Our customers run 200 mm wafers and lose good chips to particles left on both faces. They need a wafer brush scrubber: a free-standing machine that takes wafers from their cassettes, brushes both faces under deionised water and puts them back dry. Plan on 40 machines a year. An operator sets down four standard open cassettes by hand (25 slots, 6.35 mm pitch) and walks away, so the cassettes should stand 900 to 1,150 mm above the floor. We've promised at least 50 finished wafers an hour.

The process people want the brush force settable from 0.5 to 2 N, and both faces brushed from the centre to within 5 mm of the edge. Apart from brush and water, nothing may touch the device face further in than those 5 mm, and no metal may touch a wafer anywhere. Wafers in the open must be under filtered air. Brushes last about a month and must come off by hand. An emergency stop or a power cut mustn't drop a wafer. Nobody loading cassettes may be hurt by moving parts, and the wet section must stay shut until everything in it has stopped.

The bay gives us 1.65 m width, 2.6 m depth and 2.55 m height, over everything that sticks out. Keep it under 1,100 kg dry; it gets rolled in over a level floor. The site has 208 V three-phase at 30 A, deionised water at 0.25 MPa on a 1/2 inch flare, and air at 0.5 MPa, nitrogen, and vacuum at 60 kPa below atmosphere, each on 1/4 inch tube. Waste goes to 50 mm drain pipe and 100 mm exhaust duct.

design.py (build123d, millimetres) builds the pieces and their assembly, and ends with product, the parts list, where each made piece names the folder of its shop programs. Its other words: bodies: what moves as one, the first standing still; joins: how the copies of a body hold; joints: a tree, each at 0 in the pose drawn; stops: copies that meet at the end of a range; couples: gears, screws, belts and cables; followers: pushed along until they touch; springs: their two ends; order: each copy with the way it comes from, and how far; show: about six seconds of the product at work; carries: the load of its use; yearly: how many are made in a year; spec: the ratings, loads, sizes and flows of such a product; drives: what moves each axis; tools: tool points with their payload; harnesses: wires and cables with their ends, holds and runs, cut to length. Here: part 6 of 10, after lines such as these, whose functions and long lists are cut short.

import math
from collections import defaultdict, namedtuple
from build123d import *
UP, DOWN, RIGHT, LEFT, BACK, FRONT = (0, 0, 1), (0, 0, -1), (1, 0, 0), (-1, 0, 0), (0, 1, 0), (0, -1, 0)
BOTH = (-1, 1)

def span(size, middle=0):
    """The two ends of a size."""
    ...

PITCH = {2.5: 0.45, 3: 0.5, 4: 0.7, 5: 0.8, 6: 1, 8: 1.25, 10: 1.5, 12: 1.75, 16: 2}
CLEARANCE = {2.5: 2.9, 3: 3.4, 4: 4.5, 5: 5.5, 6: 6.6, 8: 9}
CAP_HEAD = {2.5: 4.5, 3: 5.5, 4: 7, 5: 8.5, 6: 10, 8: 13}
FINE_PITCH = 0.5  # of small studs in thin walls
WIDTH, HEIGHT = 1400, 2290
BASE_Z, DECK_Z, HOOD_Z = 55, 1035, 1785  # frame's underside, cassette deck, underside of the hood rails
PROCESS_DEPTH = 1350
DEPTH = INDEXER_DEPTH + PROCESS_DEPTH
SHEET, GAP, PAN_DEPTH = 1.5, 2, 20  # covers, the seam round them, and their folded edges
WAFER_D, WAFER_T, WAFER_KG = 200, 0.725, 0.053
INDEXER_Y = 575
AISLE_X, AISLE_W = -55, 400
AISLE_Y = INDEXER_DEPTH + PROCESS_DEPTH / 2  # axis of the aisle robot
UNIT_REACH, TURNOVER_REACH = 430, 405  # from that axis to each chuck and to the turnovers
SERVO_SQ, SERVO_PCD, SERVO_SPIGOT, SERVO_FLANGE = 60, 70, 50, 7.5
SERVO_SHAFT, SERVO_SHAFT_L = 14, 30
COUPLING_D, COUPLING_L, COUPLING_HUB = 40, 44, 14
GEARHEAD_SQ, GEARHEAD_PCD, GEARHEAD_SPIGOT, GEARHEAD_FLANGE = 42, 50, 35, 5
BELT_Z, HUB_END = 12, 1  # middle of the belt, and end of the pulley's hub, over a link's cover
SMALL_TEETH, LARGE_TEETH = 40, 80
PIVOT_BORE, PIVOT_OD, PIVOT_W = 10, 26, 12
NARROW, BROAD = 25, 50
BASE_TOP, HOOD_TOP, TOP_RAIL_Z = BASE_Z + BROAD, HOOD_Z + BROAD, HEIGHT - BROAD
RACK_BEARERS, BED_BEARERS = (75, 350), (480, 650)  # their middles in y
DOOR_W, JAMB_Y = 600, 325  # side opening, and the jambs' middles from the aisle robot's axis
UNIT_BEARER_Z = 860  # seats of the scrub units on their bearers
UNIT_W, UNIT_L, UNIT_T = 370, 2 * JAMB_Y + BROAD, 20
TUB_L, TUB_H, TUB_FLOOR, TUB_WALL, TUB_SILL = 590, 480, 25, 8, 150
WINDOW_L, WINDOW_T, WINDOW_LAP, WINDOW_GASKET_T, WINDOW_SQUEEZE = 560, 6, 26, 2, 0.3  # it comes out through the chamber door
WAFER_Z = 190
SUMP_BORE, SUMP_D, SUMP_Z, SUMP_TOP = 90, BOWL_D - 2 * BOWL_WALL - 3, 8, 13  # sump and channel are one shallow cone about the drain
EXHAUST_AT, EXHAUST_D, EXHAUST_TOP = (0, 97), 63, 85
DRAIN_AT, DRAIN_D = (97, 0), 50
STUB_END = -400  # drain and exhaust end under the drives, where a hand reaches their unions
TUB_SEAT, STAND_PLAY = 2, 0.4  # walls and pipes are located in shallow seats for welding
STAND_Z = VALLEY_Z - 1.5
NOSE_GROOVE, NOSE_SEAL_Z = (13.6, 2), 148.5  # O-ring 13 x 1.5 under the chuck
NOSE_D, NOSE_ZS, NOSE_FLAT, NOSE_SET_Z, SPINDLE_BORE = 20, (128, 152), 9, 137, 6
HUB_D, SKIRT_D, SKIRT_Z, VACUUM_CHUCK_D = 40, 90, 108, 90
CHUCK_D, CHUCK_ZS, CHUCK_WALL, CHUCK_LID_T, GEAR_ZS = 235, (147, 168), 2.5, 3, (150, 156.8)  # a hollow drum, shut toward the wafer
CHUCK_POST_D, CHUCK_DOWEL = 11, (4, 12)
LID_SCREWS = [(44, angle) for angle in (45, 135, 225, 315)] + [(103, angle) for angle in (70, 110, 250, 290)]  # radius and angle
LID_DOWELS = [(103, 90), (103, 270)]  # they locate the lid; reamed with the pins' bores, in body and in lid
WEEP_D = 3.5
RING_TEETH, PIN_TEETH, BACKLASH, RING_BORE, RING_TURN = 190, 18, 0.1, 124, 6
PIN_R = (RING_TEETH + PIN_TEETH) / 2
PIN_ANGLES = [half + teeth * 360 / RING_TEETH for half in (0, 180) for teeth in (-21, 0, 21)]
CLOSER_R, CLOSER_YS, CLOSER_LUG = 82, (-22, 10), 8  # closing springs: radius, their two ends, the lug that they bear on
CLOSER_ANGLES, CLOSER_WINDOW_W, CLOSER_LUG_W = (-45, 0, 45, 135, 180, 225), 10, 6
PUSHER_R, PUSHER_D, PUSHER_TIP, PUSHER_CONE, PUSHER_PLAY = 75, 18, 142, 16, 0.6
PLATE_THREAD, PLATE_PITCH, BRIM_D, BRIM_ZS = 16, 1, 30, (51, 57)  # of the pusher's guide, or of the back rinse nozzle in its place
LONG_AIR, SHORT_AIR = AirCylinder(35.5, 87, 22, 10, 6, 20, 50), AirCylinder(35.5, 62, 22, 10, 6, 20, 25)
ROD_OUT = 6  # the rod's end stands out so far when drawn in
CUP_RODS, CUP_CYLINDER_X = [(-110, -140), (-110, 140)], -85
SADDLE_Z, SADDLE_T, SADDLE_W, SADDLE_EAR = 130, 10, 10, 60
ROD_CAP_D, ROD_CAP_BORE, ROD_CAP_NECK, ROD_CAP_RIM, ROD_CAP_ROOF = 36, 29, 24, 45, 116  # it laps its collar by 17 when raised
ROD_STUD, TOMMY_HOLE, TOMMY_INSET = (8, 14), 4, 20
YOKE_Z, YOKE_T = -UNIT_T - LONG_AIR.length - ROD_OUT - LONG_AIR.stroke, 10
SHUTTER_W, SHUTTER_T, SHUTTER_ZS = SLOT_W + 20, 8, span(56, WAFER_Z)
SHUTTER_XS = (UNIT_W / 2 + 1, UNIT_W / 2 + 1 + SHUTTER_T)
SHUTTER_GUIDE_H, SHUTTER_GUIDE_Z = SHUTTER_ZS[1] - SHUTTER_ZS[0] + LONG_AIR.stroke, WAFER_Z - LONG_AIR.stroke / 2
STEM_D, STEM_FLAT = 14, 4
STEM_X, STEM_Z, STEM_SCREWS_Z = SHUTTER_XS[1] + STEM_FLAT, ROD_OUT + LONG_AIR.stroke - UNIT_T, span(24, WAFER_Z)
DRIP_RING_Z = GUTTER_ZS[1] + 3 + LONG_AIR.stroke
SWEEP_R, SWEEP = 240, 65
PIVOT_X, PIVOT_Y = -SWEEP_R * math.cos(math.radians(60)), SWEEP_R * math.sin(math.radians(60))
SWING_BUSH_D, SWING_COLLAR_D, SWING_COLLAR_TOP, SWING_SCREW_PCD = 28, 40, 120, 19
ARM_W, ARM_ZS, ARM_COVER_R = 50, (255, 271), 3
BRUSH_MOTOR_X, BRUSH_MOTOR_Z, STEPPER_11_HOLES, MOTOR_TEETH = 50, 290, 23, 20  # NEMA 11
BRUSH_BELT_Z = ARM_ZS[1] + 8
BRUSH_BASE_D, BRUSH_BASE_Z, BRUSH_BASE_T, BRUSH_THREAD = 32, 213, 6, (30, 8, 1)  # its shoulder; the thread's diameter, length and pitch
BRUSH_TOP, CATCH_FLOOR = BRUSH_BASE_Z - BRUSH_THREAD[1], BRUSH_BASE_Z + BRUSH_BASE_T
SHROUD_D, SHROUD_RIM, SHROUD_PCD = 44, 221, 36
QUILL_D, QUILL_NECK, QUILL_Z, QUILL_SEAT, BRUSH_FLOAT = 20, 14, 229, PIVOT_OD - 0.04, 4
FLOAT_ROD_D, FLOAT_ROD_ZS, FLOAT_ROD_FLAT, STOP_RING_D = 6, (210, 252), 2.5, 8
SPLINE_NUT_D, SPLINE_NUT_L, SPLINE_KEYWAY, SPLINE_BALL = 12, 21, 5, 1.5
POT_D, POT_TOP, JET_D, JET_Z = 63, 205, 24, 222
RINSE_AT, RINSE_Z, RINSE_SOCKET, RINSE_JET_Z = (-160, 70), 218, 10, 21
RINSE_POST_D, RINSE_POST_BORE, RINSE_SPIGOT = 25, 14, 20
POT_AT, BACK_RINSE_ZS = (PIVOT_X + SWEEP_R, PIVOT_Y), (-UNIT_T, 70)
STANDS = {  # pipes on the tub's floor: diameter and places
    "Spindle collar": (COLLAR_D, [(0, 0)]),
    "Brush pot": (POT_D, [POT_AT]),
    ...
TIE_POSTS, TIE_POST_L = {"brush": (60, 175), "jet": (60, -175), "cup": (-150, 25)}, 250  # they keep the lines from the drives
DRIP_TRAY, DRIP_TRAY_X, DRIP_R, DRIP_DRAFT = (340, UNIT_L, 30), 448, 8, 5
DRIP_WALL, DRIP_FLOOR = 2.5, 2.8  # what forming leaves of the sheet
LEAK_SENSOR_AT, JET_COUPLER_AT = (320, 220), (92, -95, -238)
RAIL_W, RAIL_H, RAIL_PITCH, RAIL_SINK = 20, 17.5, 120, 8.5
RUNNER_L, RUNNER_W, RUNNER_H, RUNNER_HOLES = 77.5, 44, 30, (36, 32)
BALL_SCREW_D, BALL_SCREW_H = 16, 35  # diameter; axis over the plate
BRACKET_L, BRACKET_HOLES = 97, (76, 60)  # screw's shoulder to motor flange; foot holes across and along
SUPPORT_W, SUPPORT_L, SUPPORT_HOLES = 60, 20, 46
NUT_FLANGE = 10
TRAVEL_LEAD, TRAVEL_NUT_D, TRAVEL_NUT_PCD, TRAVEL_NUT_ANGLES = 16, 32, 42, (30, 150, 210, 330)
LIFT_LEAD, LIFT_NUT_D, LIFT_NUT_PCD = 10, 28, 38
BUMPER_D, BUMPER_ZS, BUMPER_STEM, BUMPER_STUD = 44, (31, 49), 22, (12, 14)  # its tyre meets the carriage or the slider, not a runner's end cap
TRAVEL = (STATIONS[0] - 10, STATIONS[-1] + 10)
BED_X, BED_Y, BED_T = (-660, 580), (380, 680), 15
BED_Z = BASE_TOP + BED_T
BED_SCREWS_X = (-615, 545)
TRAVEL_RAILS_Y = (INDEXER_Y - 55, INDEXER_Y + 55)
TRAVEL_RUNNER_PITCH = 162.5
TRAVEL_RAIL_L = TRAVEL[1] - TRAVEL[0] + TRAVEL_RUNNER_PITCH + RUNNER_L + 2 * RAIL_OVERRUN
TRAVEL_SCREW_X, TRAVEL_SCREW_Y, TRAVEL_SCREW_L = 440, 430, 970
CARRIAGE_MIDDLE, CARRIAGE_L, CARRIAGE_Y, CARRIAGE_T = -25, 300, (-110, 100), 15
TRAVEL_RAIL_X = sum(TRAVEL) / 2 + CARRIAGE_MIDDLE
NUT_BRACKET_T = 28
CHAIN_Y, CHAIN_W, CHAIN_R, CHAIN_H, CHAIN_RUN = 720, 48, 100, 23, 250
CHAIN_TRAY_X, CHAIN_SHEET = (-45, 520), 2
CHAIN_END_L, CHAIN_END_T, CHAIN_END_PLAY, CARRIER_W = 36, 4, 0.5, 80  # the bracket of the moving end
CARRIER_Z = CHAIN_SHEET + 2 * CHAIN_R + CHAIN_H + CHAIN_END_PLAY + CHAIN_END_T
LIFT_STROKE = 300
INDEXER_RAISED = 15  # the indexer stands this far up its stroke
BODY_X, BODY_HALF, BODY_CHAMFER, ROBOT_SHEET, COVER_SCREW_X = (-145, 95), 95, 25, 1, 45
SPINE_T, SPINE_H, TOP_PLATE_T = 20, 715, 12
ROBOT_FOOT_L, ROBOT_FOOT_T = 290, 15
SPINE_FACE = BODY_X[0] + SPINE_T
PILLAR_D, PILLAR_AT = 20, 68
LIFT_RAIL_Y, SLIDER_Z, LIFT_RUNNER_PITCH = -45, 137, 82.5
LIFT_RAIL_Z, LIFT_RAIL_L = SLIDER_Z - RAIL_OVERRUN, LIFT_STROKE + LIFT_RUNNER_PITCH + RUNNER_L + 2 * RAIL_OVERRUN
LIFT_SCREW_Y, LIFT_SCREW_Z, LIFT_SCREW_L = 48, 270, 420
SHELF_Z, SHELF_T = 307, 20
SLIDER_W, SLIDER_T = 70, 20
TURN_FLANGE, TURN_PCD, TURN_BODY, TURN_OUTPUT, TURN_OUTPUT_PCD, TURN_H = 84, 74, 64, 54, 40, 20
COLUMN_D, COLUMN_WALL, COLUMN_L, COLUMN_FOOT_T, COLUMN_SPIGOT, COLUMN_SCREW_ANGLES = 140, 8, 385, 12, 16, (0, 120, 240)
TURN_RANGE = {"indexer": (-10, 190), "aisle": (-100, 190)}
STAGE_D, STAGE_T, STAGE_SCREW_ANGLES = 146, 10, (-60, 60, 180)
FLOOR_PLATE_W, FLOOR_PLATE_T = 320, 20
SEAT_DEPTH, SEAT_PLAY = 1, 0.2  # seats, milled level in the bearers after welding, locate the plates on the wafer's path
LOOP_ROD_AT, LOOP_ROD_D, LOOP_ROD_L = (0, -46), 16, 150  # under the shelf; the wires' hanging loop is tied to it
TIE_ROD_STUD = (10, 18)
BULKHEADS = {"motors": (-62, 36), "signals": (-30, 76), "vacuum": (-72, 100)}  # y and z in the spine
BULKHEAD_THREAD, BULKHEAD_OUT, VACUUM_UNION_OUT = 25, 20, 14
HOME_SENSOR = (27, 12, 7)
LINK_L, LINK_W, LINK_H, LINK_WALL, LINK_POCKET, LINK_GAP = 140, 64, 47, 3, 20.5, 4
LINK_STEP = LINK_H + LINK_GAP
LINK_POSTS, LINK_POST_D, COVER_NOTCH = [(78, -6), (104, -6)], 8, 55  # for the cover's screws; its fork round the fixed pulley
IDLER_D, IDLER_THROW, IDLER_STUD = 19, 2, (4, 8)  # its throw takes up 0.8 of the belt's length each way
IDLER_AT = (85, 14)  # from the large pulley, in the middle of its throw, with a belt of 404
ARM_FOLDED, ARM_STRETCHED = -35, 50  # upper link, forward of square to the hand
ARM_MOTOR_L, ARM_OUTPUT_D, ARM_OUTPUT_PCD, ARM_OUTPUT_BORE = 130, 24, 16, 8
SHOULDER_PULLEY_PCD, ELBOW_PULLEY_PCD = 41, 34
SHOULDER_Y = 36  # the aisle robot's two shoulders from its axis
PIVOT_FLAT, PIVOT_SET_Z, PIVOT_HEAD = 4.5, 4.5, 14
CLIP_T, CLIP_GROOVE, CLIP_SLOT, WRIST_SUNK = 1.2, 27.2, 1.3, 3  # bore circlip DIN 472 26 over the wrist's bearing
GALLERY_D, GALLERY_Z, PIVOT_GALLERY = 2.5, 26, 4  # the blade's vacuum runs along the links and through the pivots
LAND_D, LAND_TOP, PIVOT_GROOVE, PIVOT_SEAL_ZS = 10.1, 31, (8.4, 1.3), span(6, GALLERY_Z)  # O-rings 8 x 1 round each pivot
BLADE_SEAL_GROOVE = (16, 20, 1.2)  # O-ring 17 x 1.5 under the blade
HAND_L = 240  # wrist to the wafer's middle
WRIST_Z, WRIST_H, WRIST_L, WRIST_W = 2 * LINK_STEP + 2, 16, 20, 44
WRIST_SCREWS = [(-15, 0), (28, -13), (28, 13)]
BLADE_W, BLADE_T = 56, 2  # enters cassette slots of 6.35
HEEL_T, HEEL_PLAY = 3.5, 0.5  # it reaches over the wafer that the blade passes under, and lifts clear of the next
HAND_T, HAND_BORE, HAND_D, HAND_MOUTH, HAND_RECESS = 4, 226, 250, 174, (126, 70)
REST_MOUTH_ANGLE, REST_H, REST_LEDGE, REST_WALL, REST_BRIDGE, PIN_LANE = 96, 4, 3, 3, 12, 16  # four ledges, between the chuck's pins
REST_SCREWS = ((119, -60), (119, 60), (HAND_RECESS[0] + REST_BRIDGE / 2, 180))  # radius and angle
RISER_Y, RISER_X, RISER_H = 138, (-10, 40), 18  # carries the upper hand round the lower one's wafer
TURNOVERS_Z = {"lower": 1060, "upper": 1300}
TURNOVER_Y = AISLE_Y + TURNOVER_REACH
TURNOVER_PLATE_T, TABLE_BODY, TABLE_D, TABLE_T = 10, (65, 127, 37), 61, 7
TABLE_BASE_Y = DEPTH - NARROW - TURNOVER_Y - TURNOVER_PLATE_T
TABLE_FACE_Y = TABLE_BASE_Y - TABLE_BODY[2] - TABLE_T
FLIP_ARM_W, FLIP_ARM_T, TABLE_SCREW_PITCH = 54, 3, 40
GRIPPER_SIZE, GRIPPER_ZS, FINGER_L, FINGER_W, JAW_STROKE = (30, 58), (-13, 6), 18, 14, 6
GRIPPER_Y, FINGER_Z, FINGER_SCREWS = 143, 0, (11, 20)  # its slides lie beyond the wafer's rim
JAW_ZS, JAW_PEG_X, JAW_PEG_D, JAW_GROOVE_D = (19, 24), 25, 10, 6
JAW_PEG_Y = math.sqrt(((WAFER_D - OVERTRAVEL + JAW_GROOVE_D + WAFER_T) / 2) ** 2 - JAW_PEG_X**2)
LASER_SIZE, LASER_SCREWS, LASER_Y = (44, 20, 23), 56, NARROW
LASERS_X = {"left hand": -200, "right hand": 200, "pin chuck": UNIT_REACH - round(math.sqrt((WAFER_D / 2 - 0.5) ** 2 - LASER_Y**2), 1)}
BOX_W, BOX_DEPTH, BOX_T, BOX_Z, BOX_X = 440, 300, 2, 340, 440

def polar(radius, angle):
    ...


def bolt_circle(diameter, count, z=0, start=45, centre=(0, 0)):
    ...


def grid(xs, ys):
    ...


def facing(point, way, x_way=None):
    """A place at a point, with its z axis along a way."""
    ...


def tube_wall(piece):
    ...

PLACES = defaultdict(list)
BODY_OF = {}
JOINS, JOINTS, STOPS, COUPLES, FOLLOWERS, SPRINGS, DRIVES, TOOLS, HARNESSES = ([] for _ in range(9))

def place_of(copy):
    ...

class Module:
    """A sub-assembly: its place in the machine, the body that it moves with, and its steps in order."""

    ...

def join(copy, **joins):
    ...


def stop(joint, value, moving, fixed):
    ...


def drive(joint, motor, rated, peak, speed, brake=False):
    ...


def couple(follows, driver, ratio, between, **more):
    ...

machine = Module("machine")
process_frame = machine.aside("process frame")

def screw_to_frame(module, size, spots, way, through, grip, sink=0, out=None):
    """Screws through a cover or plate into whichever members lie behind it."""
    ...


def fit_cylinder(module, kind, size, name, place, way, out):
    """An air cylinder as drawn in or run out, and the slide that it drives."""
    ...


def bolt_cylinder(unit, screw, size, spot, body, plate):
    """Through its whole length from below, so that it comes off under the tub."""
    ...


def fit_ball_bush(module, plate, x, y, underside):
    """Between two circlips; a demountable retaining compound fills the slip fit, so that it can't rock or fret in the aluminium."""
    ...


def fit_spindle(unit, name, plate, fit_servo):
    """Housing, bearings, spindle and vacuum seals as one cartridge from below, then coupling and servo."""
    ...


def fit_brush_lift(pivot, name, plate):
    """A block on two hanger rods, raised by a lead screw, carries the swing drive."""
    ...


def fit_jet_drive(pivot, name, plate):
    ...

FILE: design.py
def fit_tub(unit, name, plate):
    """Welded from PVC sheet and pipe, then lowered over the shafts."""
    tub = unit.aside(name + " tub")
    floor = tub.put("Tub floor")
    for piece, (_, spots) in STANDS.items():
        for spot in spots:
            tub.put(piece, Pos(*spot, STAND_Z), weld=floor)
    tub.put("Sump collar", Pos(0, -PUSHER_R, SUMP_Z - TUB_SEAT), weld=floor)
    tub.put("Drain stub", Pos(*DRAIN_AT, STUB_END), weld=floor)
    tub.put("Exhaust cowl", Pos(*EXHAUST_AT), glue=tub.put("Exhaust stub", Pos(*EXHAUST_AT, STUB_END), weld=floor))
    tub.put("Bowl", Pos(Z=STAND_Z), weld=floor)
    spout = tub.aside(name + " rinse", facing((*RINSE_AT, RINSE_Z), UP, -Vector(RINSE_AT)))
    spout.stud("Water fitting", (0, 0, RINSE_SOCKET), DOWN, spout.put("Rinse nozzle", press=last("Rinse post")), 5, 6)
    tub.mount(spout)
    tub.stud("Water fitting", (*POT_AT, 0), DOWN, floor, 5, STAND_Z)
    for copy, spot in ((floor, RINSE_AT), (plate, RINSE_AT), (plate, POT_AT)):
        tub.hole(copy, (*spot, TUB_FLOOR), UP, RINSE_POST_BORE, 0, TUB_FLOOR + UNIT_T)
    aisle_side, outer_side = (tub.at(Rot(Z=turn) * facing((0, TUB_WALL - UNIT_W / 2, 0), FRONT, RIGHT)) for turn in (90, -90))
    walls = [aisle_side.put("Tub aisle wall", weld=floor), outer_side.put("Tub sill", weld=floor)]
    for turn in (0, 180):
        guide = Pos(0, SHUTTER_GUIDE_Z, TUB_WALL) * Rot(Z=turn) * Pos(SHUTTER_W / 2, 0)
        aisle_side.put("Shutter guide", guide, weld=walls[0])
    for y in span(TUB_L - TUB_WALL):
        tub.put("Tub end wall", facing((0, y + TUB_WALL / 2, 0), FRONT, RIGHT), weld=[floor, *walls])
    tub.put("Shutter gutter", way=RIGHT, weld=walls[0])
    unit.mount(tub, UP, 300 - STUB_END)
    unit.screw("Cap M4x20", [(x, y, -UNIT_T) for x in span(UNIT_W - 30) for y in span(TUB_L - 30)], DOWN, plate, floor, 12, UNIT_T - 12)


def fit_tub_window(sill):
    """Through the chamber door's opening, once the unit is in."""
    outer_side = machine.at(place_of(sill))
    gap, low, high = WINDOW_GASKET_T - WINDOW_SQUEEZE, TUB_SILL - WINDOW_LAP / 2, TUB_H - WINDOW_LAP / 2
    gasket = outer_side.put("Window gasket", Pos(Z=TUB_WALL))
    window = outer_side.put("Tub window", Pos(Z=TUB_WALL + gap))
    across, up = [(WINDOW_L - WINDOW_LAP) * (k / 4 - 0.5) for k in range(5)], [(low + high) / 2, high]
    spots = [(x, y, TUB_WALL + gap + WINDOW_T) for x, y in grid(across, [low]) + grid(span(WINDOW_L - WINDOW_LAP), up)]
    outer_side.screw("Cap M4x16", spots, UP, [window, gasket], sill, gap + WINDOW_T, wall=TUB_WALL)


def fit_cup(unit, name, piston):
    moving = unit.at(body=name)
    yoke = moving.put("Cup yoke", Pos(CUP_CYLINDER_X, 0, YOKE_Z), DOWN)
    moving.screw("Cap M6x20", [(CUP_CYLINDER_X, 0, YOKE_Z - YOKE_T)], DOWN, yoke, piston, YOKE_T)
    bench = moving.aside(name)
    cup = bench.put("Cup")
    saddle = bench.put("Cup saddle", Pos(Z=SADDLE_Z), weld=cup)
    caps = [bench.put("Rod cap", Pos(*spot), DOWN, weld=saddle) for spot in CUP_RODS]
    rods = [bench.stud("Cup rod", (*spot, ROD_CAP_ROOF), DOWN, cap, ROD_STUD[0], ROD_STUD[1] + 2) for spot, cap in zip(CUP_RODS, caps)]
    moving.mount(bench, UP, TUB_H)
    for spot, rod in zip(CUP_RODS, rods):
        moving.screw("Cap M6x20", [(*spot, YOKE_Z - YOKE_T)], DOWN, yoke, rod, YOKE_T)


def fit_shutter(unit, name, piston):
    stem = unit.stud("Shutter stem", (STEM_X, 0, STEM_Z), UP, piston, LONG_AIR.thread, 12)
    unit.put("Slinger ring", Pos(STEM_X, 0, DRIP_RING_Z), travel=150, body=name, press=stem)
    shutter = unit.put("Shutter", facing((SHUTTER_XS[0], 0, WAFER_Z), RIGHT, BACK), body=name)
    unit.screw("Cap M3x10", [(STEM_X + STEM_D / 2, 0, z) for z in STEM_SCREWS_Z], RIGHT, stem, shutter, STEM_FLAT, STEM_D / 2, SHUTTER_T)


def seat_chuck(unit, hub):
    unit.set_screw("M5x10", (NOSE_FLAT, 0, NOSE_SET_Z), RIGHT, hub, HUB_D / 2 - NOSE_FLAT, CHUCK_D / 2)
    TOOLS.append({"on": hub, "at": unit.point((0, 0, WAFER_Z)), "payload_kg": WAFER_KG})


def fit_vacuum_chuck(unit, name, plate):
    nozzle = unit.stud("Back rinse nozzle", (0, -PUSHER_R, 0), UP, plate, PLATE_THREAD, UNIT_T, PLATE_PITCH, 150)
    unit.stud("Water fitting", (0, -PUSHER_R, BACK_RINSE_ZS[0]), DOWN, nozzle, 5, 6)
    chuck = unit.put("Vacuum chuck", body=name + " spindle")
    seat_chuck(unit, chuck)
    unit.put("Wafer", Pos(Z=WAFER_Z), body=BODY_OF[chuck], rests=chuck)  # at work the vacuum holds it


def fit_pin_chuck(unit, name, plate):
    """Springs turn the ring gear to close the pins; a cone on an air cylinder turns it back."""
    spindle, opener, gear = name + " spindle", name + " pusher", name + " ring gear"
    case, piston = fit_cylinder(unit, "Short", SHORT_AIR, opener, Pos(0, -PUSHER_R, -UNIT_T), DOWN, False)
    bolt_cylinder(unit, "Cap M4x70", SHORT_AIR, (0, -PUSHER_R), case, plate)
    unit.stud("Pusher guide", (0, -PUSHER_R, 0), UP, plate, PLATE_THREAD, UNIT_T, PLATE_PITCH, 150)
    pusher = unit.stud("Pusher", (0, -PUSHER_R, ROD_OUT - UNIT_T), UP, piston, SHORT_AIR.thread, 9, travel=150)
    chuck = unit.aside(name + " chuck", body=spindle)
    body = chuck.put("Pin chuck body")
    ring = chuck.put("Ring gear", body=gear)
    chuck.joint("hinge", gear, spindle, (0, 0, GEAR_ZS[0]), UP, (0, RING_TURN))
    stop(gear, 0, ring, body)
    FOLLOWERS.append({"joint": gear, "between": [ring, pusher], "toward": -1})
    for angle in CLOSER_ANGLES:
        window, ends = chuck.at(Rot(Z=angle)), [(CLOSER_R, y, sum(GEAR_ZS) / 2) for y in CLOSER_YS]
        spring = window.put("Closing spring", facing(ends[0], BACK))
        SPRINGS.append({"copy": spring, "from": [gear, window.point(ends[0])], "to": [spindle, window.point(ends[1])]})
    seats = {f"chuck pin {number}": chuck.at(Rot(Z=angle) * Pos(PIN_R, 0)) for number, angle in enumerate(PIN_ANGLES, 1)}
    for pin, seat in seats.items():
        seat.hole(body, (CHUCK_D / 2 - PIN_R, 0, GEAR_ZS[0] + 2), RIGHT, WEEP_D, 0, 4)  # the case spins dry through these, into the cup
        seat.joint("hinge", pin, spindle, (0, 0, CHUCK_ZS[1]), UP)
        couple(pin, gear, -RING_TEETH / PIN_TEETH, (seat.put("Chuck pin", body=pin), ring))
    top = CHUCK_ZS[1] + CHUCK_LID_T
    for spot in LID_DOWELS:
        chuck.put("Chuck dowel", Pos(*polar(*spot), top - CHUCK_DOWEL[1]), press=body)
    lid = chuck.put("Pin chuck lid", Pos(Z=CHUCK_ZS[1]))
    chuck.screw("Button M4x12", [(*polar(*spot), top) for spot in LID_SCREWS], UP, lid, body, CHUCK_LID_T)
    unit.mount(chuck)
    seat_chuck(unit, body)


def fit_brush_arm(pivot, name, shaft):
    """The brush floats on a spring in a quill that a belt turns."""
    swing, spin, rotor, floating = (f"{name} brush {word}" for word in ("swing", "spin", "motor", "float"))
    bench = pivot.aside(name + " brush arm", body=swing)
    arm = bench.put("Brush arm")
    tip = bench.at(Pos(SWEEP_R, 0))
    ring = fit_pivot_bearing(tip, Pos(Z=ARM_ZS[1] - PIVOT_W), arm, spin)
    shroud = tip.put("Brush shroud", way=DOWN)
    tip.screw("Cap M2.5x25", bolt_circle(SHROUD_PCD, 2, ARM_ZS[1], 90), UP, arm, shroud, ARM_ZS[1] - ARM_ZS[0])
    head = tip.aside(name + " brush head", body=floating)
    quill = head.put("Quill", body=spin, press=ring)
    guide, rod = head.copy("Spline nut", Pos(Z=QUILL_Z), spin), head.copy("Float rod", Location())
    head.step([guide, rod], DOWN, 50)
    head.set_screw("M3x5", (SPLINE_KEYWAY, 0, QUILL_Z + SPLINE_NUT_L / 2), RIGHT, quill, QUILL_D / 2 - SPLINE_KEYWAY)
    spring = head.put("Brush spring", Pos(Z=CATCH_FLOOR), DOWN, body=spin)
    base = head.put("Brush base", Pos(Z=BRUSH_BASE_Z), DOWN)
    head.set_screw("M3x5", (FLOAT_ROD_FLAT, 0, CATCH_FLOOR - BRUSH_BASE_T / 2), RIGHT, base, BRUSH_BASE_D / 2 - FLOAT_ROD_FLAT)
    head.put("Brush", way=DOWN)
    head.put("Brush cap", way=DOWN)
    tip.mount(head, DOWN)
    loop = bench.put("Brush belt", Pos(BRUSH_MOTOR_X, 0, BRUSH_BELT_Z))
    driven = tip.put("Small pulley", Pos(Z=BRUSH_BELT_Z + BELT_Z) * Rot(X=180), body=spin)
    tip.set_screw("M3x5", (PIVOT_FLAT, 0, BRUSH_BELT_Z + BELT_Z - PIVOT_SET_Z), RIGHT, driven, 5.5)
    power = bench.aside(rotor, Pos(BRUSH_MOTOR_X, 0))
    motor = power.unit({"Brush motor": None, "Brush motor shaft": rotor}, Pos(Z=BRUSH_MOTOR_Z) * Rot(X=180))
    driver = power.put("Motor pulley", Pos(Z=BRUSH_BELT_Z), DOWN, body=rotor, press=motor[1])
    bench.mount(power)
    spots = [(BRUSH_MOTOR_X + offset, offset, ARM_ZS[0]) for offset in span(STEPPER_11_HOLES)]
    bench.screw("Cap M2.5x25", spots, DOWN, arm, motor[0], 22, BRUSH_MOTOR_Z - ARM_ZS[0] - 22)
    pivot.mount(bench)
    pivot.screw("Cap M4x20", bolt_circle(SWING_SCREW_PCD, 2, ARM_ZS[1], 0), UP, arm, shaft, 10, ARM_ZS[1] - ARM_ZS[0] - 10)
    cover = pivot.put("Brush arm cover", body=swing)
    pivot.screw("Button M3x8", [(x, -ARM_W / 2 - 3, sum(ARM_ZS) / 2) for x in (20, SWEEP_R - 30)], FRONT, cover, arm, 3)
    tip.joint("hinge", spin, swing, (0, 0, ARM_ZS[1] - PIVOT_W / 2), UP)
    tip.joint("slide", floating, spin, (0, 0, QUILL_Z + 5), UP, (0, BRUSH_FLOAT))
    power.joint("hinge", rotor, swing, (0, 0, BRUSH_MOTOR_Z), UP)
    couple(rotor, spin, SMALL_TEETH / MOTOR_TEETH, (driver, driven), belt=loop)
    drive(spin, motor, 0.08, 0.12, 2400)
    stop(floating, 0, rod, guide)
    stop(floating, BRUSH_FLOAT, rod, quill)
    SPRINGS.append({"copy": spring, "from": [floating, tip.point((0, 0, CATCH_FLOOR))], "to": [spin, tip.point((0, 0, QUILL_Z))]})


def fit_jet_arm(pivot, name, shaft):
    moving = pivot.at(body=name + " jet swing")
    arm, top = moving.put("Jet arm"), ARM_ZS[1] + SHEET
    stay = moving.put("Tube stay", Pos(Z=ARM_ZS[1]))
    moving.screw("Cap M4x25", bolt_circle(SWING_SCREW_PCD, 2, top, 0), UP, [stay, arm], shaft, top - ARM_ZS[0])
    moving.put("Jet nozzle", Pos(SWEEP_R, 0))
    moving.set_screw("M4x6", (SWEEP_R + JET_D / 2, 0, sum(ARM_ZS) / 2), RIGHT, arm, 8)


def fit_scrub_unit(name, side, fit_servo, fit_chuck):
    """A whole unit on its plate, built on the bench and slid in from the rear."""
    place = Pos(AISLE_X + side * UNIT_REACH, AISLE_Y, UNIT_BEARER_Z + UNIT_T) * Rot(Z=90 + 90 * side)
    unit = machine.aside(name + " unit", place)
    plate = unit.put("Unit plate")
    brush_pivot, jet_pivot = unit.at(Pos(PIVOT_X, PIVOT_Y)), unit.at(Pos(PIVOT_X, -PIVOT_Y))
    for pivot in (brush_pivot, jet_pivot):
        pivot.put("Swing bush", Pos(Z=-UNIT_T), press=plate)
    for spot in CUP_RODS:
        fit_ball_bush(unit, plate, *spot, -UNIT_T)
    fit_spindle(unit, name + " spindle", plate, fit_servo)
    pistons = []
    for word, x, seat in (("cup", CUP_CYLINDER_X, Pos(Z=-LONG_AIR.length) * Rot(180, 0, -90)), ("shutter", STEM_X, Location())):
        case, piston = fit_cylinder(unit, "Long", LONG_AIR, f"{name} {word}", Pos(x, 0, -UNIT_T) * seat, DOWN, True)
        bolt_cylinder(unit, "Cap M4x100", LONG_AIR, (x, 0), case, plate)
        pistons.append(piston)
    shafts = fit_brush_lift(brush_pivot, name, plate), fit_jet_drive(jet_pivot, name, plate)
    fit_tub(unit, name, plate)
    fit_shutter(unit, name + " shutter", pistons[1])
    unit.put("Chuck seal", Pos(Z=NOSE_SEAL_Z), body=name + " spindle", press=last("Spindle"))  # stretched 5% in its groove
    fit_chuck(unit, name, plate)
    fit_cup(unit, name + " cup", pistons[0])
    for pivot, shaft in zip((brush_pivot, jet_pivot), shafts):
        pivot.put("Labyrinth cap", travel=200, body=BODY_OF[shaft], press=shaft, snap=shaft)
    fit_brush_arm(brush_pivot, name, shafts[0])
    fit_jet_arm(jet_pivot, name, shafts[1])
    for spot in TIE_POSTS.values():
        unit.at(Pos(*spot, -UNIT_T) * Rot(Z=math.copysign(45, spot[1]))).stud("Tie post", (0, 0, 0), DOWN, plate, TIE_ROD_STUD[0], UNIT_T)
    machine.mount(unit, [(0, 0, -STUB_END), (-side * 5, 0, 0), (0, PROCESS_DEPTH, 0)])
    spots = [(x, y, 0) for x in span(UNIT_W - 60) for y in span(2 * JAMB_Y)]
    screw_to_frame(machine.at(place), "Cap M6x20", spots, UP, plate, 12, UNIT_T - 12)
    fit_tub_window(last("Tub sill"))


def fit_guide(module, kind, length, plate, middles, body):
    """A rail along x on a plate, with its runners."""
    rail = module.put(f"{kind} rail")
    count = int((length - 14) // RAIL_PITCH) + 1
    holes = [((k - (count - 1) / 2) * RAIL_PITCH, 0, RAIL_H) for k in range(count)]
    module.screw("Cap M5x16", holes, UP, rail, plate, RAIL_H - RAIL_SINK, RAIL_SINK)
    return [module.put("Runner", Pos(x, 0), RIGHT, length, body) for x in middles]


def fit_home_sensor(guide, plate, x):
    """Beside a rail, where the runner ends its stroke."""
    seat = guide.at(Pos(x, (RUNNER_W + HOME_SENSOR[1]) / 2 + 2))
    seat.screw("Cap M3x10", [(-6, 0, HOME_SENSOR[2])], UP, seat.put("Home sensor"), plate, HOME_SENSOR[2] - 2, 2)


def runner_holes(middle, z):
    return [(x, y, z) for x in span(RUNNER_HOLES[0], middle) for y in span(RUNNER_HOLES[1])]


def fit_ball_screw(module, kind, length, lead, nut_z, motor, plate, axis, fit_carrier):
    """Bracket, screw, nut with its carrier, end support, coupling and servo, along z; the plate lies toward -y."""
    rotor = axis + " screw"
    bracket, rings = module.unit({"Drive bracket": None, "Drive bracket bearing": rotor}, way=BACK)
    feet = [(x, 10 - BALL_SCREW_H, z) for x in span(BRACKET_HOLES[0]) for z in span(BRACKET_HOLES[1], -BRACKET_L / 2)]
    module.screw("Cap M6x20", feet, BACK, bracket, plate, 10)
    bench = module.aside(rotor)
    screw, ball_nut = bench.copy(f"{kind} screw", Location(), rotor), bench.copy(f"{kind} nut", Pos(Z=nut_z), axis)
    bench.step([screw, ball_nut], UP, 60)
    carrier = fit_carrier(bench.at(Pos(Z=nut_z), axis), ball_nut)
    support, bearing = bench.unit({"End support": None, "End support bearing": rotor}, Pos(Z=length), travel=20)  # pressed on with the screw's drive end on the anvil
    module.mount(bench, UP, 60)
    join(screw, press=[rings, bearing])
    module.screw("Cap M6x55", [(x, 10, length + SUPPORT_L / 2) for x in span(SUPPORT_HOLES)], BACK, support, plate, BALL_SCREW_H + 10)
    hub = module.put("Screw coupling", Pos(Z=SERVO_SHAFT_L - COUPLING_HUB - BRACKET_L), DOWN, 70, rotor, clamp=screw)
    servo = module.unit({f"{motor} motor": None, f"{motor} shaft": rotor}, Pos(Z=-BRACKET_L), DOWN, 35)
    join(hub, clamp=servo[1])
    module.screw("Cap M5x16", bolt_circle(SERVO_PCD, 4, -BRACKET_L - SERVO_FLANGE), DOWN, servo[0], bracket, SERVO_FLANGE)
    module.joint("hinge", rotor, module.body, (0, 0, 0), DOWN)
    couple(rotor, axis, 360 / lead, (screw, ball_nut), unit=True)
    return carrier, servo


def fit_shelf(flange, ball_nut):
    shelf = flange.put("Lift shelf", Rot(Z=90) * Pos(-SPINE_FACE - BALL_SCREW_H, -LIFT_SCREW_Y), UP, LIFT_SCREW_L)
    flange.screw("Cap M5x20", bolt_circle(LIFT_NUT_PCD, 4, -NUT_FLANGE), DOWN, ball_nut, shelf, NUT_FLANGE)
    return shelf


def fit_nut_bracket(flange, ball_nut):
    bracket = flange.put("Nut bracket", travel=TRAVEL_SCREW_L)
    flange.screw("Cap M4x20", [(*polar(TRAVEL_NUT_PCD / 2, angle), -NUT_FLANGE) for angle in TRAVEL_NUT_ANGLES], DOWN, ball_nut, bracket, NUT_FLANGE)
    return bracket


def fit_lift(unit, lift, raised):
    """The spine with its rail, ball screw and shelf."""
    spine = unit.put("Spine", Pos(SPINE_FACE, 0))
    guide = unit.at(facing((SPINE_FACE, LIFT_RAIL_Y, LIFT_RAIL_Z + LIFT_RAIL_L / 2), RIGHT, UP))
    middles = span(LIFT_RUNNER_PITCH, raised - LIFT_STROKE / 2)
    runners = fit_guide(guide, "Lift", LIFT_RAIL_L, spine, middles, lift)
    fit_home_sensor(guide, spine, (RUNNER_L - LIFT_RAIL_L) / 2 - 10)
    limits = (-raised, LIFT_STROKE - raised)
    guide.joint("slide", lift, unit.body, (middles[0], 0, RAIL_H), RIGHT, limits)
    axis = unit.at(facing((SPINE_FACE + BALL_SCREW_H, LIFT_SCREW_Y, LIFT_SCREW_Z), UP, FRONT))
    nut_z = SHELF_Z + raised - LIFT_SCREW_Z
    shelf, servo = fit_ball_screw(axis, "Lift", LIFT_SCREW_L, LIFT_LEAD, nut_z, "Brake servo", spine, lift, fit_shelf)
    drive(lift, servo, 700, 2100, 400, brake=True)
    slider = unit.put("Lift slider", Pos(SPINE_FACE + RUNNER_H, LIFT_RAIL_Y, SLIDER_Z + raised), RIGHT, body=lift)
    for middle, carriage in zip(middles, runners):
        guide.screw("Cap M5x16", runner_holes(middle, RUNNER_H + SLIDER_T), UP, slider, carriage, 11, SLIDER_T - 11)
    spots = [(SPINE_FACE + RUNNER_H + SLIDER_T / 2, y, SHELF_Z + SHELF_T + raised) for y in span(54, LIFT_RAIL_Y)]
    unit.screw("Cap M8x35", spots, UP, shelf, slider, SHELF_T)
    for z, limit, striker in zip((SLIDER_Z - BUMPER_D / 2, SHELF_Z + SHELF_T + LIFT_STROKE + BUMPER_D / 2), limits, (slider, shelf)):
        stop(lift, limit, striker, unit.stud("Bumper", (SPINE_FACE, LIFT_RAIL_Y, z), RIGHT, spine, BUMPER_STUD[0], SPINE_T))
    unit.stud("Loop rod", (*LOOP_ROD_AT, SHELF_Z + raised), DOWN, shelf, TIE_ROD_STUD[0], SHELF_T)
    for use in ("motors", "signals"):
        unit.stud("Robot socket", (BODY_X[0], *BULKHEADS[use]), LEFT, spine, BULKHEAD_THREAD, SPINE_T, 1.5)
    if lift == "indexer lift":
        unit.stud("Vacuum union", (BODY_X[0], *BULKHEADS["vacuum"]), LEFT, spine, 10, SPINE_T, 1)
    return spine, shelf


def fit_pivot_bearing(module, place, housing, body, way=UP):
    outer, inner = module.unit({"Pivot bearing outer": None, "Pivot bearing inner": body}, place, way)
    join(outer, press=housing)
    return inner


def fit_link_belt(module, pulley_piece, belt_place, body):
    """The driven pulley and the slack belt, from below."""
    pulley = module.put(pulley_piece, Pos(LINK_L, 0), DOWN, 30, body)
    module.set_screw("M3x5", (LINK_L + PIVOT_FLAT, 0, PIVOT_SET_Z), RIGHT, pulley, 5.5)
    return pulley, module.put("Link belt", Pos(Z=BELT_Z) * belt_place, DOWN, 60)


def close_link(module, link, idler_x):
    """With the belt on both pulleys the idler is set, and the cover slid on."""
    d, length = IDLER_STUD
    seat = (idler_x - IDLER_THROW, IDLER_AT[1], LINK_POCKET)
    module.hole(link, seat, DOWN, d, 0, length + 2, PITCH[d])
    module.put("Belt idler", facing(seat, DOWN, RIGHT), DOWN, 30)
    cover = module.put("Link cover", way=RIGHT, travel=60)
    module.screw("Button M3x8", [(*post, -ROBOT_SHEET) for post in LINK_POSTS], DOWN, cover, link, ROBOT_SHEET)


def fit_gallery(module, link):
    """The vacuum's way along a link, plugged at its far end."""
    end = LINK_L + LINK_W / 2
    module.hole(link, (end, 0, GALLERY_Z), RIGHT, GALLERY_D, 0, end)
    module.hole(link, (end, 0, GALLERY_Z), RIGHT, 3, 0, 7, PITCH[3])
    module.put("Set screw M3x5", facing((end - 0.5, 0, GALLERY_Z), RIGHT), RIGHT, 10)  # the plug goes in with thread sealant


def fit_pivot(module, piece, body, link, vacuum, sunk):
    """The bearing is pressed onto its shaft, whose head stands on the anvil; then the seals go on, and a sleeve on the outer ring presses all into the link."""
    bench = module.aside(body + " pivot", Pos(LINK_L, 0))
    shaft = bench.put(piece, body=body)
    join(shaft, press=fit_pivot_bearing(bench, Pos(Z=LINK_H - sunk - PIVOT_W), link, body, DOWN))
    if vacuum:
        fit_gallery(module, link)
        for z in PIVOT_SEAL_ZS:
            bench.put("Pivot seal", Pos(Z=z), DOWN, 40, body, press=shaft)  # stretched 5% in its groove
    module.mount(bench)
    return shaft

def fit_arm(module, name, plate, side, wrist_piece, vacuum=False, **more):
    """A two-link arm whose belts keep the wrist on a straight line; its elbow stands out to one side."""
    elbow, wrist, stroke = name + " elbow", name + " wrist", ARM_STRETCHED - ARM_FOLDED
    motor = module.unit({"Arm gearmotor": None, "Arm output": name}, Pos(Z=-STAGE_T) * Rot(Z=-90 * side), DOWN, 30)
    module.screw("Cap M3x10", bolt_circle(GEARHEAD_PCD, 4, -STAGE_T - GEARHEAD_FLANGE), DOWN, motor[0], plate, GEARHEAD_FLANGE)
    sun = module.put("Shoulder pulley")
    pulley_top = LINK_GAP + BELT_Z + 4
    module.screw("Cap M3x10", bolt_circle(SHOULDER_PULLEY_PCD, 2, pulley_top, 0), UP, sun, plate, 5, pulley_top - 5)
    heading = side * (90 - ARM_FOLDED)
    upper = module.aside(name + " links", Pos(Z=LINK_GAP) * Rot(Z=heading), name)
    pivot = Pos(LINK_L, 0)
    link = upper.put("Vacuum link" if vacuum else "Upper link")
    if vacuum:
        upper.stud("Hose barb", (0, 0, 0), DOWN, link, 3, 5)
        upper.hole(link, (0, 0, 0), DOWN, GALLERY_D, 0, GALLERY_Z + GALLERY_D)
    elbow_shaft = fit_pivot(upper, "Elbow shaft", elbow, link, vacuum, 0)
    elbow_sun = upper.put("Elbow pulley", pivot * Pos(Z=LINK_H))
    upper.screw("Button M3x8", bolt_circle(ELBOW_PULLEY_PCD, 2, LINK_H + 3, 90, (LINK_L, 0)), UP, elbow_sun, link, 3)
    bent = pivot * Pos(Z=LINK_STEP) * Rot(Z=-2 * heading)
    fore = upper.aside(name + " forearm", bent, elbow)
    fore_link = fore.put("Vacuum forearm" if vacuum else "Forearm")
    shaft = fit_pivot(fore, "Wrist shaft", wrist, fore_link, vacuum, WRIST_SUNK)
    fore.put("Wrist circlip", pivot * Pos(Z=LINK_H - WRIST_SUNK), travel=20, snap=fore_link)
    join(elbow_shaft, press=fore_link)
    holder = fore.put(wrist_piece, pivot * Pos(Z=WRIST_Z - LINK_GAP - LINK_STEP) * Rot(Z=heading), body=wrist, press=shaft)  # with the shaft's foot on the anvil
    wrist_pulley, fore_belt = fit_link_belt(fore, "Large pulley", pivot * Rot(Y=180), wrist)
    upper.mount(fore)
    close_link(upper.at(bent, elbow), fore_link, LINK_L - IDLER_AT[0])
    elbow_pulley, upper_belt = fit_link_belt(upper, "Small pulley", Location(), elbow)
    module.mount(upper)
    seated = module.at(Pos(Z=LINK_GAP) * Rot(Z=heading), name)
    PLACES["Arm output"][-1] *= Rot(Z=heading + 90 * side)
    seated.screw("Cap M3x30", bolt_circle(ARM_OUTPUT_PCD, 3, LINK_H, 60), UP, link, motor[1], 25, LINK_H - 25)
    close_link(seated, link, IDLER_AT[0])
    module.joint("hinge", name, module.body, (0, 0, 0), (0, 0, -side), (0, stroke), **more)
    upper.joint("hinge", elbow, name, (LINK_L, 0, LINK_H - PIVOT_W / 2), (0, 0, -side), (-2 * stroke, 0))
    fore.joint("hinge", wrist, elbow, (LINK_L, 0, LINK_H - WRIST_SUNK - PIVOT_W / 2), (0, 0, -side), (0, stroke))
    couple(elbow, name, -LARGE_TEETH / SMALL_TEETH, (elbow_pulley, sun), belt=upper_belt, planet=True)
    couple(wrist, elbow, -SMALL_TEETH / LARGE_TEETH, (wrist_pulley, elbow_sun), belt=fore_belt, planet=True)
    drive(name, motor, 3.5, 8.3, 120)
    return module.at(Pos(2 * LINK_L * math.sin(math.radians(ARM_FOLDED)), 0, WRIST_Z), wrist), holder


def fit_blade_arm(stage_unit):
    plate = stage_unit.put("Indexer stage")
    hand, wrist = fit_arm(stage_unit, "indexer arm", plate, 1, "Wrist block", vacuum=True, after={"indexer turn": 180})
    hand.put("Blade seal", Pos(Z=WRIST_H - BLADE_SEAL_GROOVE[2] / 2))
    bench = hand.aside("blade", Pos(Z=WRIST_H))
    blade = bench.put("Blade")
    bench.put("Blade lid", way=DOWN, glue=blade)
    hand.mount(bench)
    heel = hand.put("Blade heel", Pos(Z=WRIST_H + BLADE_T))
    hand.screw("Button M3x10", [(x, y, WRIST_H + BLADE_T + HEEL_T) for x, y in WRIST_SCREWS], UP, [heel, blade], wrist, BLADE_T + HEEL_T, wall=7)
    TOOLS.append({"on": blade, "at": hand.point((HAND_L, 0, WRIST_H + BLADE_T)), "payload_kg": WAFER_KG})
    return plate


def fit_ring_hand(wrist, piece, place):
    hand = wrist.aside(piece.lower(), place)
    ring = hand.put(piece)
    rest = hand.put("Wafer rest", Pos(Z=HAND_T))
    hand.screw("Button M3x10", [(*polar(*spot), 0) for spot in REST_SCREWS], DOWN, ring, rest, HAND_T, wall=REST_H + REST_WALL)
    wrist.mount(hand)
    TOOLS.append({"on": ring, "at": hand.point((0, 0, HAND_T + REST_H)), "payload_kg": WAFER_KG})
    return ring


def fit_ring_arms(stage_unit):
    plate = stage_unit.put("Aisle stage")
    lower, wrist = fit_arm(stage_unit.at(Pos(0, -SHOULDER_Y)), "lower arm", plate, -1, "Wrist block")
    upper, outrigger = fit_arm(stage_unit.at(Pos(0, SHOULDER_Y)), "upper arm", plate, 1, "Wrist outrigger")
    riser_y, upper_z = RISER_Y - SHOULDER_Y, WRIST_H + HAND_T + RISER_H
    ring = fit_ring_hand(lower, "Lower hand", Pos(HAND_L, SHOULDER_Y, WRIST_H))
    lower.screw("Cap M3x10", [(x, y, WRIST_H + HAND_T) for x, y in WRIST_SCREWS], UP, ring, wrist, HAND_T)
    ring = fit_ring_hand(upper, "Upper hand", Pos(HAND_L, -SHOULDER_Y, upper_z))
    upper.screw("Cap M3x10", [(x, riser_y, upper_z + HAND_T) for x in span(34, sum(RISER_X) / 2)], UP, ring, outrigger, HAND_T)
    return plate


def fit_robot(base, seat, way, name, raised, fit_arms):
    """Lift body with its turning column, bolted to a seat; then the arms, which face the front."""
    lift, turn = name + " lift", name + " turn"
    robot = base.aside(name + " robot", Pos(Z=ROBOT_FOOT_T))
    spine, shelf = fit_lift(robot, lift, raised)
    foot = robot.put("Robot foot", way=DOWN)
    spine_ends, pillar_spots = [(SPINE_FACE - SPINE_T / 2, y) for y in span(166)], [(PILLAR_AT, y) for y in span(2 * PILLAR_AT)]
    robot.screw("Cap M8x20", [(x, y, -ROBOT_FOOT_T) for x, y in spine_ends], DOWN, foot, spine, 6, ROBOT_FOOT_T - 6)
    pillars = []
    for x, y in pillar_spots:
        pillars.append(robot.put("Pillar", Pos(x, y)))
        robot.screw("Cap M8x20", [(x, y, -ROBOT_FOOT_T)], DOWN, foot, pillars[-1], 6, ROBOT_FOOT_T - 6)
    turret = robot.at(Pos(Z=SHELF_Z + SHELF_T + raised), turn)
    actuator = turret.unit({"Turn actuator": lift, "Turn output": turn}, travel=500)
    turret.screw("Cap M4x16", bolt_circle(TURN_PCD, 4, 7), UP, actuator[0], shelf, 7)
    turret.joint("hinge", turn, lift, (0, 0, 0), UP, TURN_RANGE[name])
    drive(turn, actuator, 16, 34, 180)
    column_foot = turret.put("Column foot", Pos(Z=TURN_H), travel=400)
    foot_top = COLUMN_FOOT_T + COLUMN_SPIGOT
    turret.screw("Cap M4x16", bolt_circle(TURN_OUTPUT_PCD, 4, TURN_H + foot_top), UP, column_foot, actuator[1], 10, foot_top - 10)
    column_z = TURN_H + COLUMN_FOOT_T
    column = turret.put("Column", Pos(Z=column_z), travel=400)
    for angle in COLUMN_SCREW_ANGLES:
        spot = (COLUMN_D / 2, 0, column_z + COLUMN_SPIGOT / 2)
        turret.at(Rot(Z=angle)).screw("Button M4x12", [spot], RIGHT, column, column_foot, COLUMN_WALL / 2, COLUMN_WALL / 2)
    top, roof = robot.put("Robot top plate", Pos(Z=SPINE_H)), SPINE_H + TOP_PLATE_T
    robot.screw("Cap M6x20", [(x, y, roof) for x, y in spine_ends], UP, top, spine, 5.5, TOP_PLATE_T - 5.5)
    for (x, y), pillar in zip(pillar_spots, pillars):
        robot.screw("Cap M6x20", [(x, y, roof)], UP, top, pillar, 5.5, TOP_PLATE_T - 5.5)
    base.mount(robot, way)
    spots = [(x, y, ROBOT_FOOT_T) for x in span(ROBOT_FOOT_L - 24, CARRIAGE_MIDDLE) for y in span(160)]
    base.screw("Cap M6x20", spots, UP, foot, seat, 8, ROBOT_FOOT_T - 8)
    head = Module(name, turret.place * Pos(Z=column_z + COLUMN_L + STAGE_T) * Rot(Z=-90), turn, base.steps)
    stage_unit = head.aside(name + " arms")
    plate = fit_arms(stage_unit)
    head.mount(stage_unit, UP, 200)
    spots = [(*polar((COLUMN_D - COLUMN_WALL) / 2, angle), 0) for angle in STAGE_SCREW_ANGLES]
    head.screw("Button M4x12", spots, UP, plate, column, STAGE_T / 2, STAGE_T / 2)
    robot = base.at(Pos(Z=ROBOT_FOOT_T))
    wire_robot(robot, name, raised, pillars)
    for piece, way in (("Front robot cover", FRONT), ("Rear robot cover", BACK)):
        cover, y = robot.put(piece, way=[Vector(way) * (BODY_HALF + 5 if name == "aisle" else 1), (400, 0, 0)]), way[1] * (BODY_HALF + ROBOT_SHEET)
        robot.screw("Button M4x8", [(SPINE_FACE - SPINE_T / 2, y, z) for z in (60, SPINE_H - 60)], way, cover, spine, ROBOT_SHEET)
        for edge, z in ((foot, -ROBOT_FOOT_T / 2), (top, SPINE_H + TOP_PLATE_T / 2)):
            robot.screw("Button M4x8", [(COVER_SCREW_X, y, z)], way, cover, edge, ROBOT_SHEET)


def fit_indexer():
    travel = "indexer travel"
    unit = machine.aside("indexer", Pos(0, 0, BED_Z))
    bed = unit.put("Indexer bed", Pos(0, INDEXER_Y, -BED_T))
    carriage_x = AISLE_X + CARRIAGE_MIDDLE
    middles = span(TRAVEL_RUNNER_PITCH, carriage_x - TRAVEL_RAIL_X)
    guides = [unit.at(Pos(TRAVEL_RAIL_X, y)) for y in TRAVEL_RAILS_Y]
    runners = [fit_guide(guide, "Travel", TRAVEL_RAIL_L, bed, middles, travel) for guide in guides]
    fit_home_sensor(guides[0].at(Rot(Z=180)), bed, (RUNNER_L - TRAVEL_RAIL_L) / 2 - 10)
    limits = [x - AISLE_X for x in TRAVEL]
    guides[0].joint("slide", travel, "frame", (middles[0], 0, RAIL_H), RIGHT, limits)
    base = unit.at(Pos(AISLE_X, INDEXER_Y, RUNNER_H + CARRIAGE_T), travel)
    plate = base.put("Carriage plate")
    for x, limit in zip(span(CARRIAGE_L + BUMPER_D, carriage_x), limits):
        stop(travel, limit, plate, unit.stud("Bumper", (x + limit, INDEXER_Y, 0), UP, bed, BUMPER_STUD[0], BED_T))
    for guide, pair in zip(guides, runners):
        for middle, carriage in zip(middles, pair):
            guide.screw("Cap M5x12", runner_holes(middle, RUNNER_H + CARRIAGE_T), UP, plate, carriage, 7, CARRIAGE_T - 7)
    axis = unit.at(facing((TRAVEL_SCREW_X, TRAVEL_SCREW_Y, BALL_SCREW_H), LEFT, FRONT))
    nut_z = TRAVEL_SCREW_X - carriage_x - NUT_BRACKET_T / 2
    bracket, servo = fit_ball_screw(axis, "Travel", TRAVEL_SCREW_L, -TRAVEL_LEAD, nut_z, "Servo", bed, travel, fit_nut_bracket)
    drive(travel, servo, 440, 1300, 600)
    axis.screw("Cap M5x20", [(-42, 22, nut_z + z) for z in span(14, NUT_BRACKET_T / 2)], BACK, bracket, plate, 12)
    way = unit.at(Pos(AISLE_X, CHAIN_Y))
    tray = way.put("Chain tray", way=BACK)
    way.screw("Button M4x8", [(x, BED_Y[1] - 10 - CHAIN_Y, CHAIN_SHEET) for x in (CHAIN_TRAY_X[0] + 15, CHAIN_TRAY_X[1] - 100)], UP, tray, bed, CHAIN_SHEET)
    way.screw("Button M4x8", [(15, y, 4.5) for y in span(28)], UP, way.put("Drag chain", Pos(Z=CHAIN_SHEET)), tray, 2.5, wall=CHAIN_SHEET)
    carrier = base.put("Chain carrier", Pos(0, CARRIAGE_Y[1], -CARRIAGE_T))
    base.screw("Button M4x8", [(x, CARRIAGE_Y[1] + CHAIN_SHEET, -CARRIAGE_T / 2) for x in span(30)], BACK, carrier, plate, CHAIN_SHEET)
    moving_end = way.put("Chain end", Pos(Z=CARRIER_Z), LEFT, body=travel)
    way.screw("Button M4x8", [(CHAIN_END_L - 12, y, CARRIER_Z + CHAIN_SHEET) for y in span(28)], UP, carrier, moving_end, CHAIN_SHEET, wall=CHAIN_END_T)
    fit_robot(base, plate, UP, "indexer", INDEXER_RAISED, fit_blade_arm)
    machine.mount(unit, [(0, 0, 20), (0, 500, 0)])
    spots = [(x, y, BED_Z) for x in BED_SCREWS_X for y in BED_BEARERS]
    screw_to_frame(machine, "Cap M6x20", spots, UP, bed, 8, BED_T - 8)


def fit_aisle_robot():
    base = machine.at(Pos(AISLE_X, AISLE_Y, BASE_TOP + FLOOR_PLATE_T))
    plate = base.put("Robot floor plate")
    spots = [(x, y, 0) for x in span(FLOOR_PLATE_W - 50, CARRIAGE_MIDDLE) for y in span(2 * JAMB_Y)]
    screw_to_frame(base, "Cap M6x20", spots, UP, plate, 12, FLOOR_PLATE_T - 12)
    fit_robot(base, plate, [(0, 0, UNIT_BEARER_Z - BASE_TOP), (-WIDTH, 0, 0)], "aisle", 0, fit_ring_arms)


def fit_turnover(unit, name, plate):
    flip, jaws = name + " turnover", (name + " rear jaw", name + " front jaw")
    actuator = unit.unit({"Rotary actuator": None, "Rotary table": flip}, facing((0, TABLE_BASE_Y, 0), FRONT, RIGHT), FRONT)
    unit.screw("Cap M5x16", [(0, TABLE_BASE_Y + TURNOVER_PLATE_T, z) for z in span(96)], BACK, plate, actuator[0], TURNOVER_PLATE_T)
    unit.joint("hinge", flip, "frame", (0, TABLE_FACE_Y + 2 * TABLE_T, 0), BACK, (0, 180))
    drive(flip, actuator, 1.8, 1.8, 180)
    head = unit.aside(flip + " head", body=flip)
    gripper = head.copy("Gripper", Pos(0, GRIPPER_Y))
    halves = [head.at(Pos(0, GRIPPER_Y) * Rot(Z=turn), jaw) for turn, jaw in zip((180, 0), jaws)]
    fingers = [half.copy("Gripper finger", Location()) for half in halves]
    head.step([gripper, *fingers], UP, 30)
    arm = head.put("Flip arm", way=DOWN)
    head.screw("Button M4x8", [(0, y, GRIPPER_ZS[0] - FLIP_ARM_T) for y in span(36, GRIPPER_Y)], DOWN, arm, gripper, FLIP_ARM_T)
    for half, finger, piece, side in zip(halves, fingers, ("Jaw", "Jaw hoop"), (1, -1)):
        jaw = head.put(piece, body=half.body)
        half.screw("Button M3x10", [(0, y, JAW_ZS[1]) for y in FINGER_SCREWS], UP, jaw, finger, JAW_ZS[1] - JAW_ZS[0])
        for x in span(2 * JAW_PEG_X):
            head.stud("Jaw peg", (x, side * JAW_PEG_Y, JAW_ZS[0]), DOWN, jaw, 5, JAW_ZS[1] - JAW_ZS[0], FINE_PITCH)
        half.joint("slide", half.body, flip, (0, JAW_STROKE + FINGER_L / 2, FINGER_Z + 3), FRONT, (0, JAW_STROKE))
        for end in (0, JAW_STROKE):
            stop(half.body, end, finger, gripper)
        drive(half.body, (gripper, finger), 15, 15, 30)
    unit.mount(head, FRONT)
    lay_hose(name.capitalize() + " gripper", (actuator[1], "release"), (gripper, "release"), module=unit)
    loom = Harness(name.capitalize() + " jaw sensor", unit)
    ends = [loom.plug(copy, "jaws", nets("24V 0V JAWS", name)) for copy in (actuator[1], gripper)]
    loom.run(*ends)
    loom.wires(*ends, "AWG28", 0.02)
    unit.screw("Button M4x8", [(x, TABLE_FACE_Y - FLIP_ARM_T, 0) for x in span(TABLE_SCREW_PITCH)], FRONT, arm, actuator[1], FLIP_ARM_T)
    TOOLS.append({"on": gripper, "at": unit.point((0, 0, 0)), "payload_kg": WAFER_KG})


def fit_turnovers():
    place, middle = Pos(AISLE_X, TURNOVER_Y), sum(TURNOVERS_Z.values()) / 2
    bench = machine.aside("turnovers", place)
    plate = bench.put("Turnover plate", facing((0, TABLE_BASE_Y + TURNOVER_PLATE_T, middle), FRONT, RIGHT))
    for name, z in TURNOVERS_Z.items():
        fit_turnover(bench.at(Pos(Z=z)), name, plate)
    machine.mount(bench, [(0, -20, 0), (-100, 0, 0), (0, 600, 0)])
    mullion, wall = "Rear mullion-1", tube_wall("Rear mullion")
    for z in span(340, middle):  # each head passes the outer wall and bears on the inner one
        machine.hole(mullion, (0, DEPTH, z), BACK, CAP_HEAD[6] + 1, 0, wall)
        machine.hole(mullion, (0, DEPTH - NARROW, z), FRONT, CLEARANCE[6], 0, wall)
        machine.screw("Cap M6x12", [(0, DEPTH - NARROW + wall, z)], BACK, [], plate, wall, wall=TURNOVER_PLATE_T, out=(0, NARROW, 0))


def fit_laser_sensors():
    for x in LASERS_X.values():
        seat = machine.at(facing((AISLE_X + x, AISLE_Y + LASER_Y, HOOD_Z), DOWN, LEFT))
        screw_to_frame(seat, "Button M4x8", [(end, 0, BOX_T) for end in span(LASER_SCREWS)], UP, seat.put("Laser sensor"), BOX_T)


def fit_drip_trays():
    """Under each unit, on the robot's bearers; a wet sensor shuts the water inlet valve."""
    for side in BOTH:
        floor = machine.at(Pos(AISLE_X, AISLE_Y, BASE_TOP + SEAT_DEPTH))
        tray = floor.put("Drip tray", Pos(side * DRIP_TRAY_X, 0), [(0, 0, NARROW), (0, PROCESS_DEPTH, 0)], rests=["Robot bearer-1", "Robot bearer-2"])
        floor.put("Leak sensor", Pos(side * LEAK_SENSOR_AT[0], LEAK_SENSOR_AT[1], DRIP_FLOOR) * Rot(Z=-90), travel=30, rests=tray)
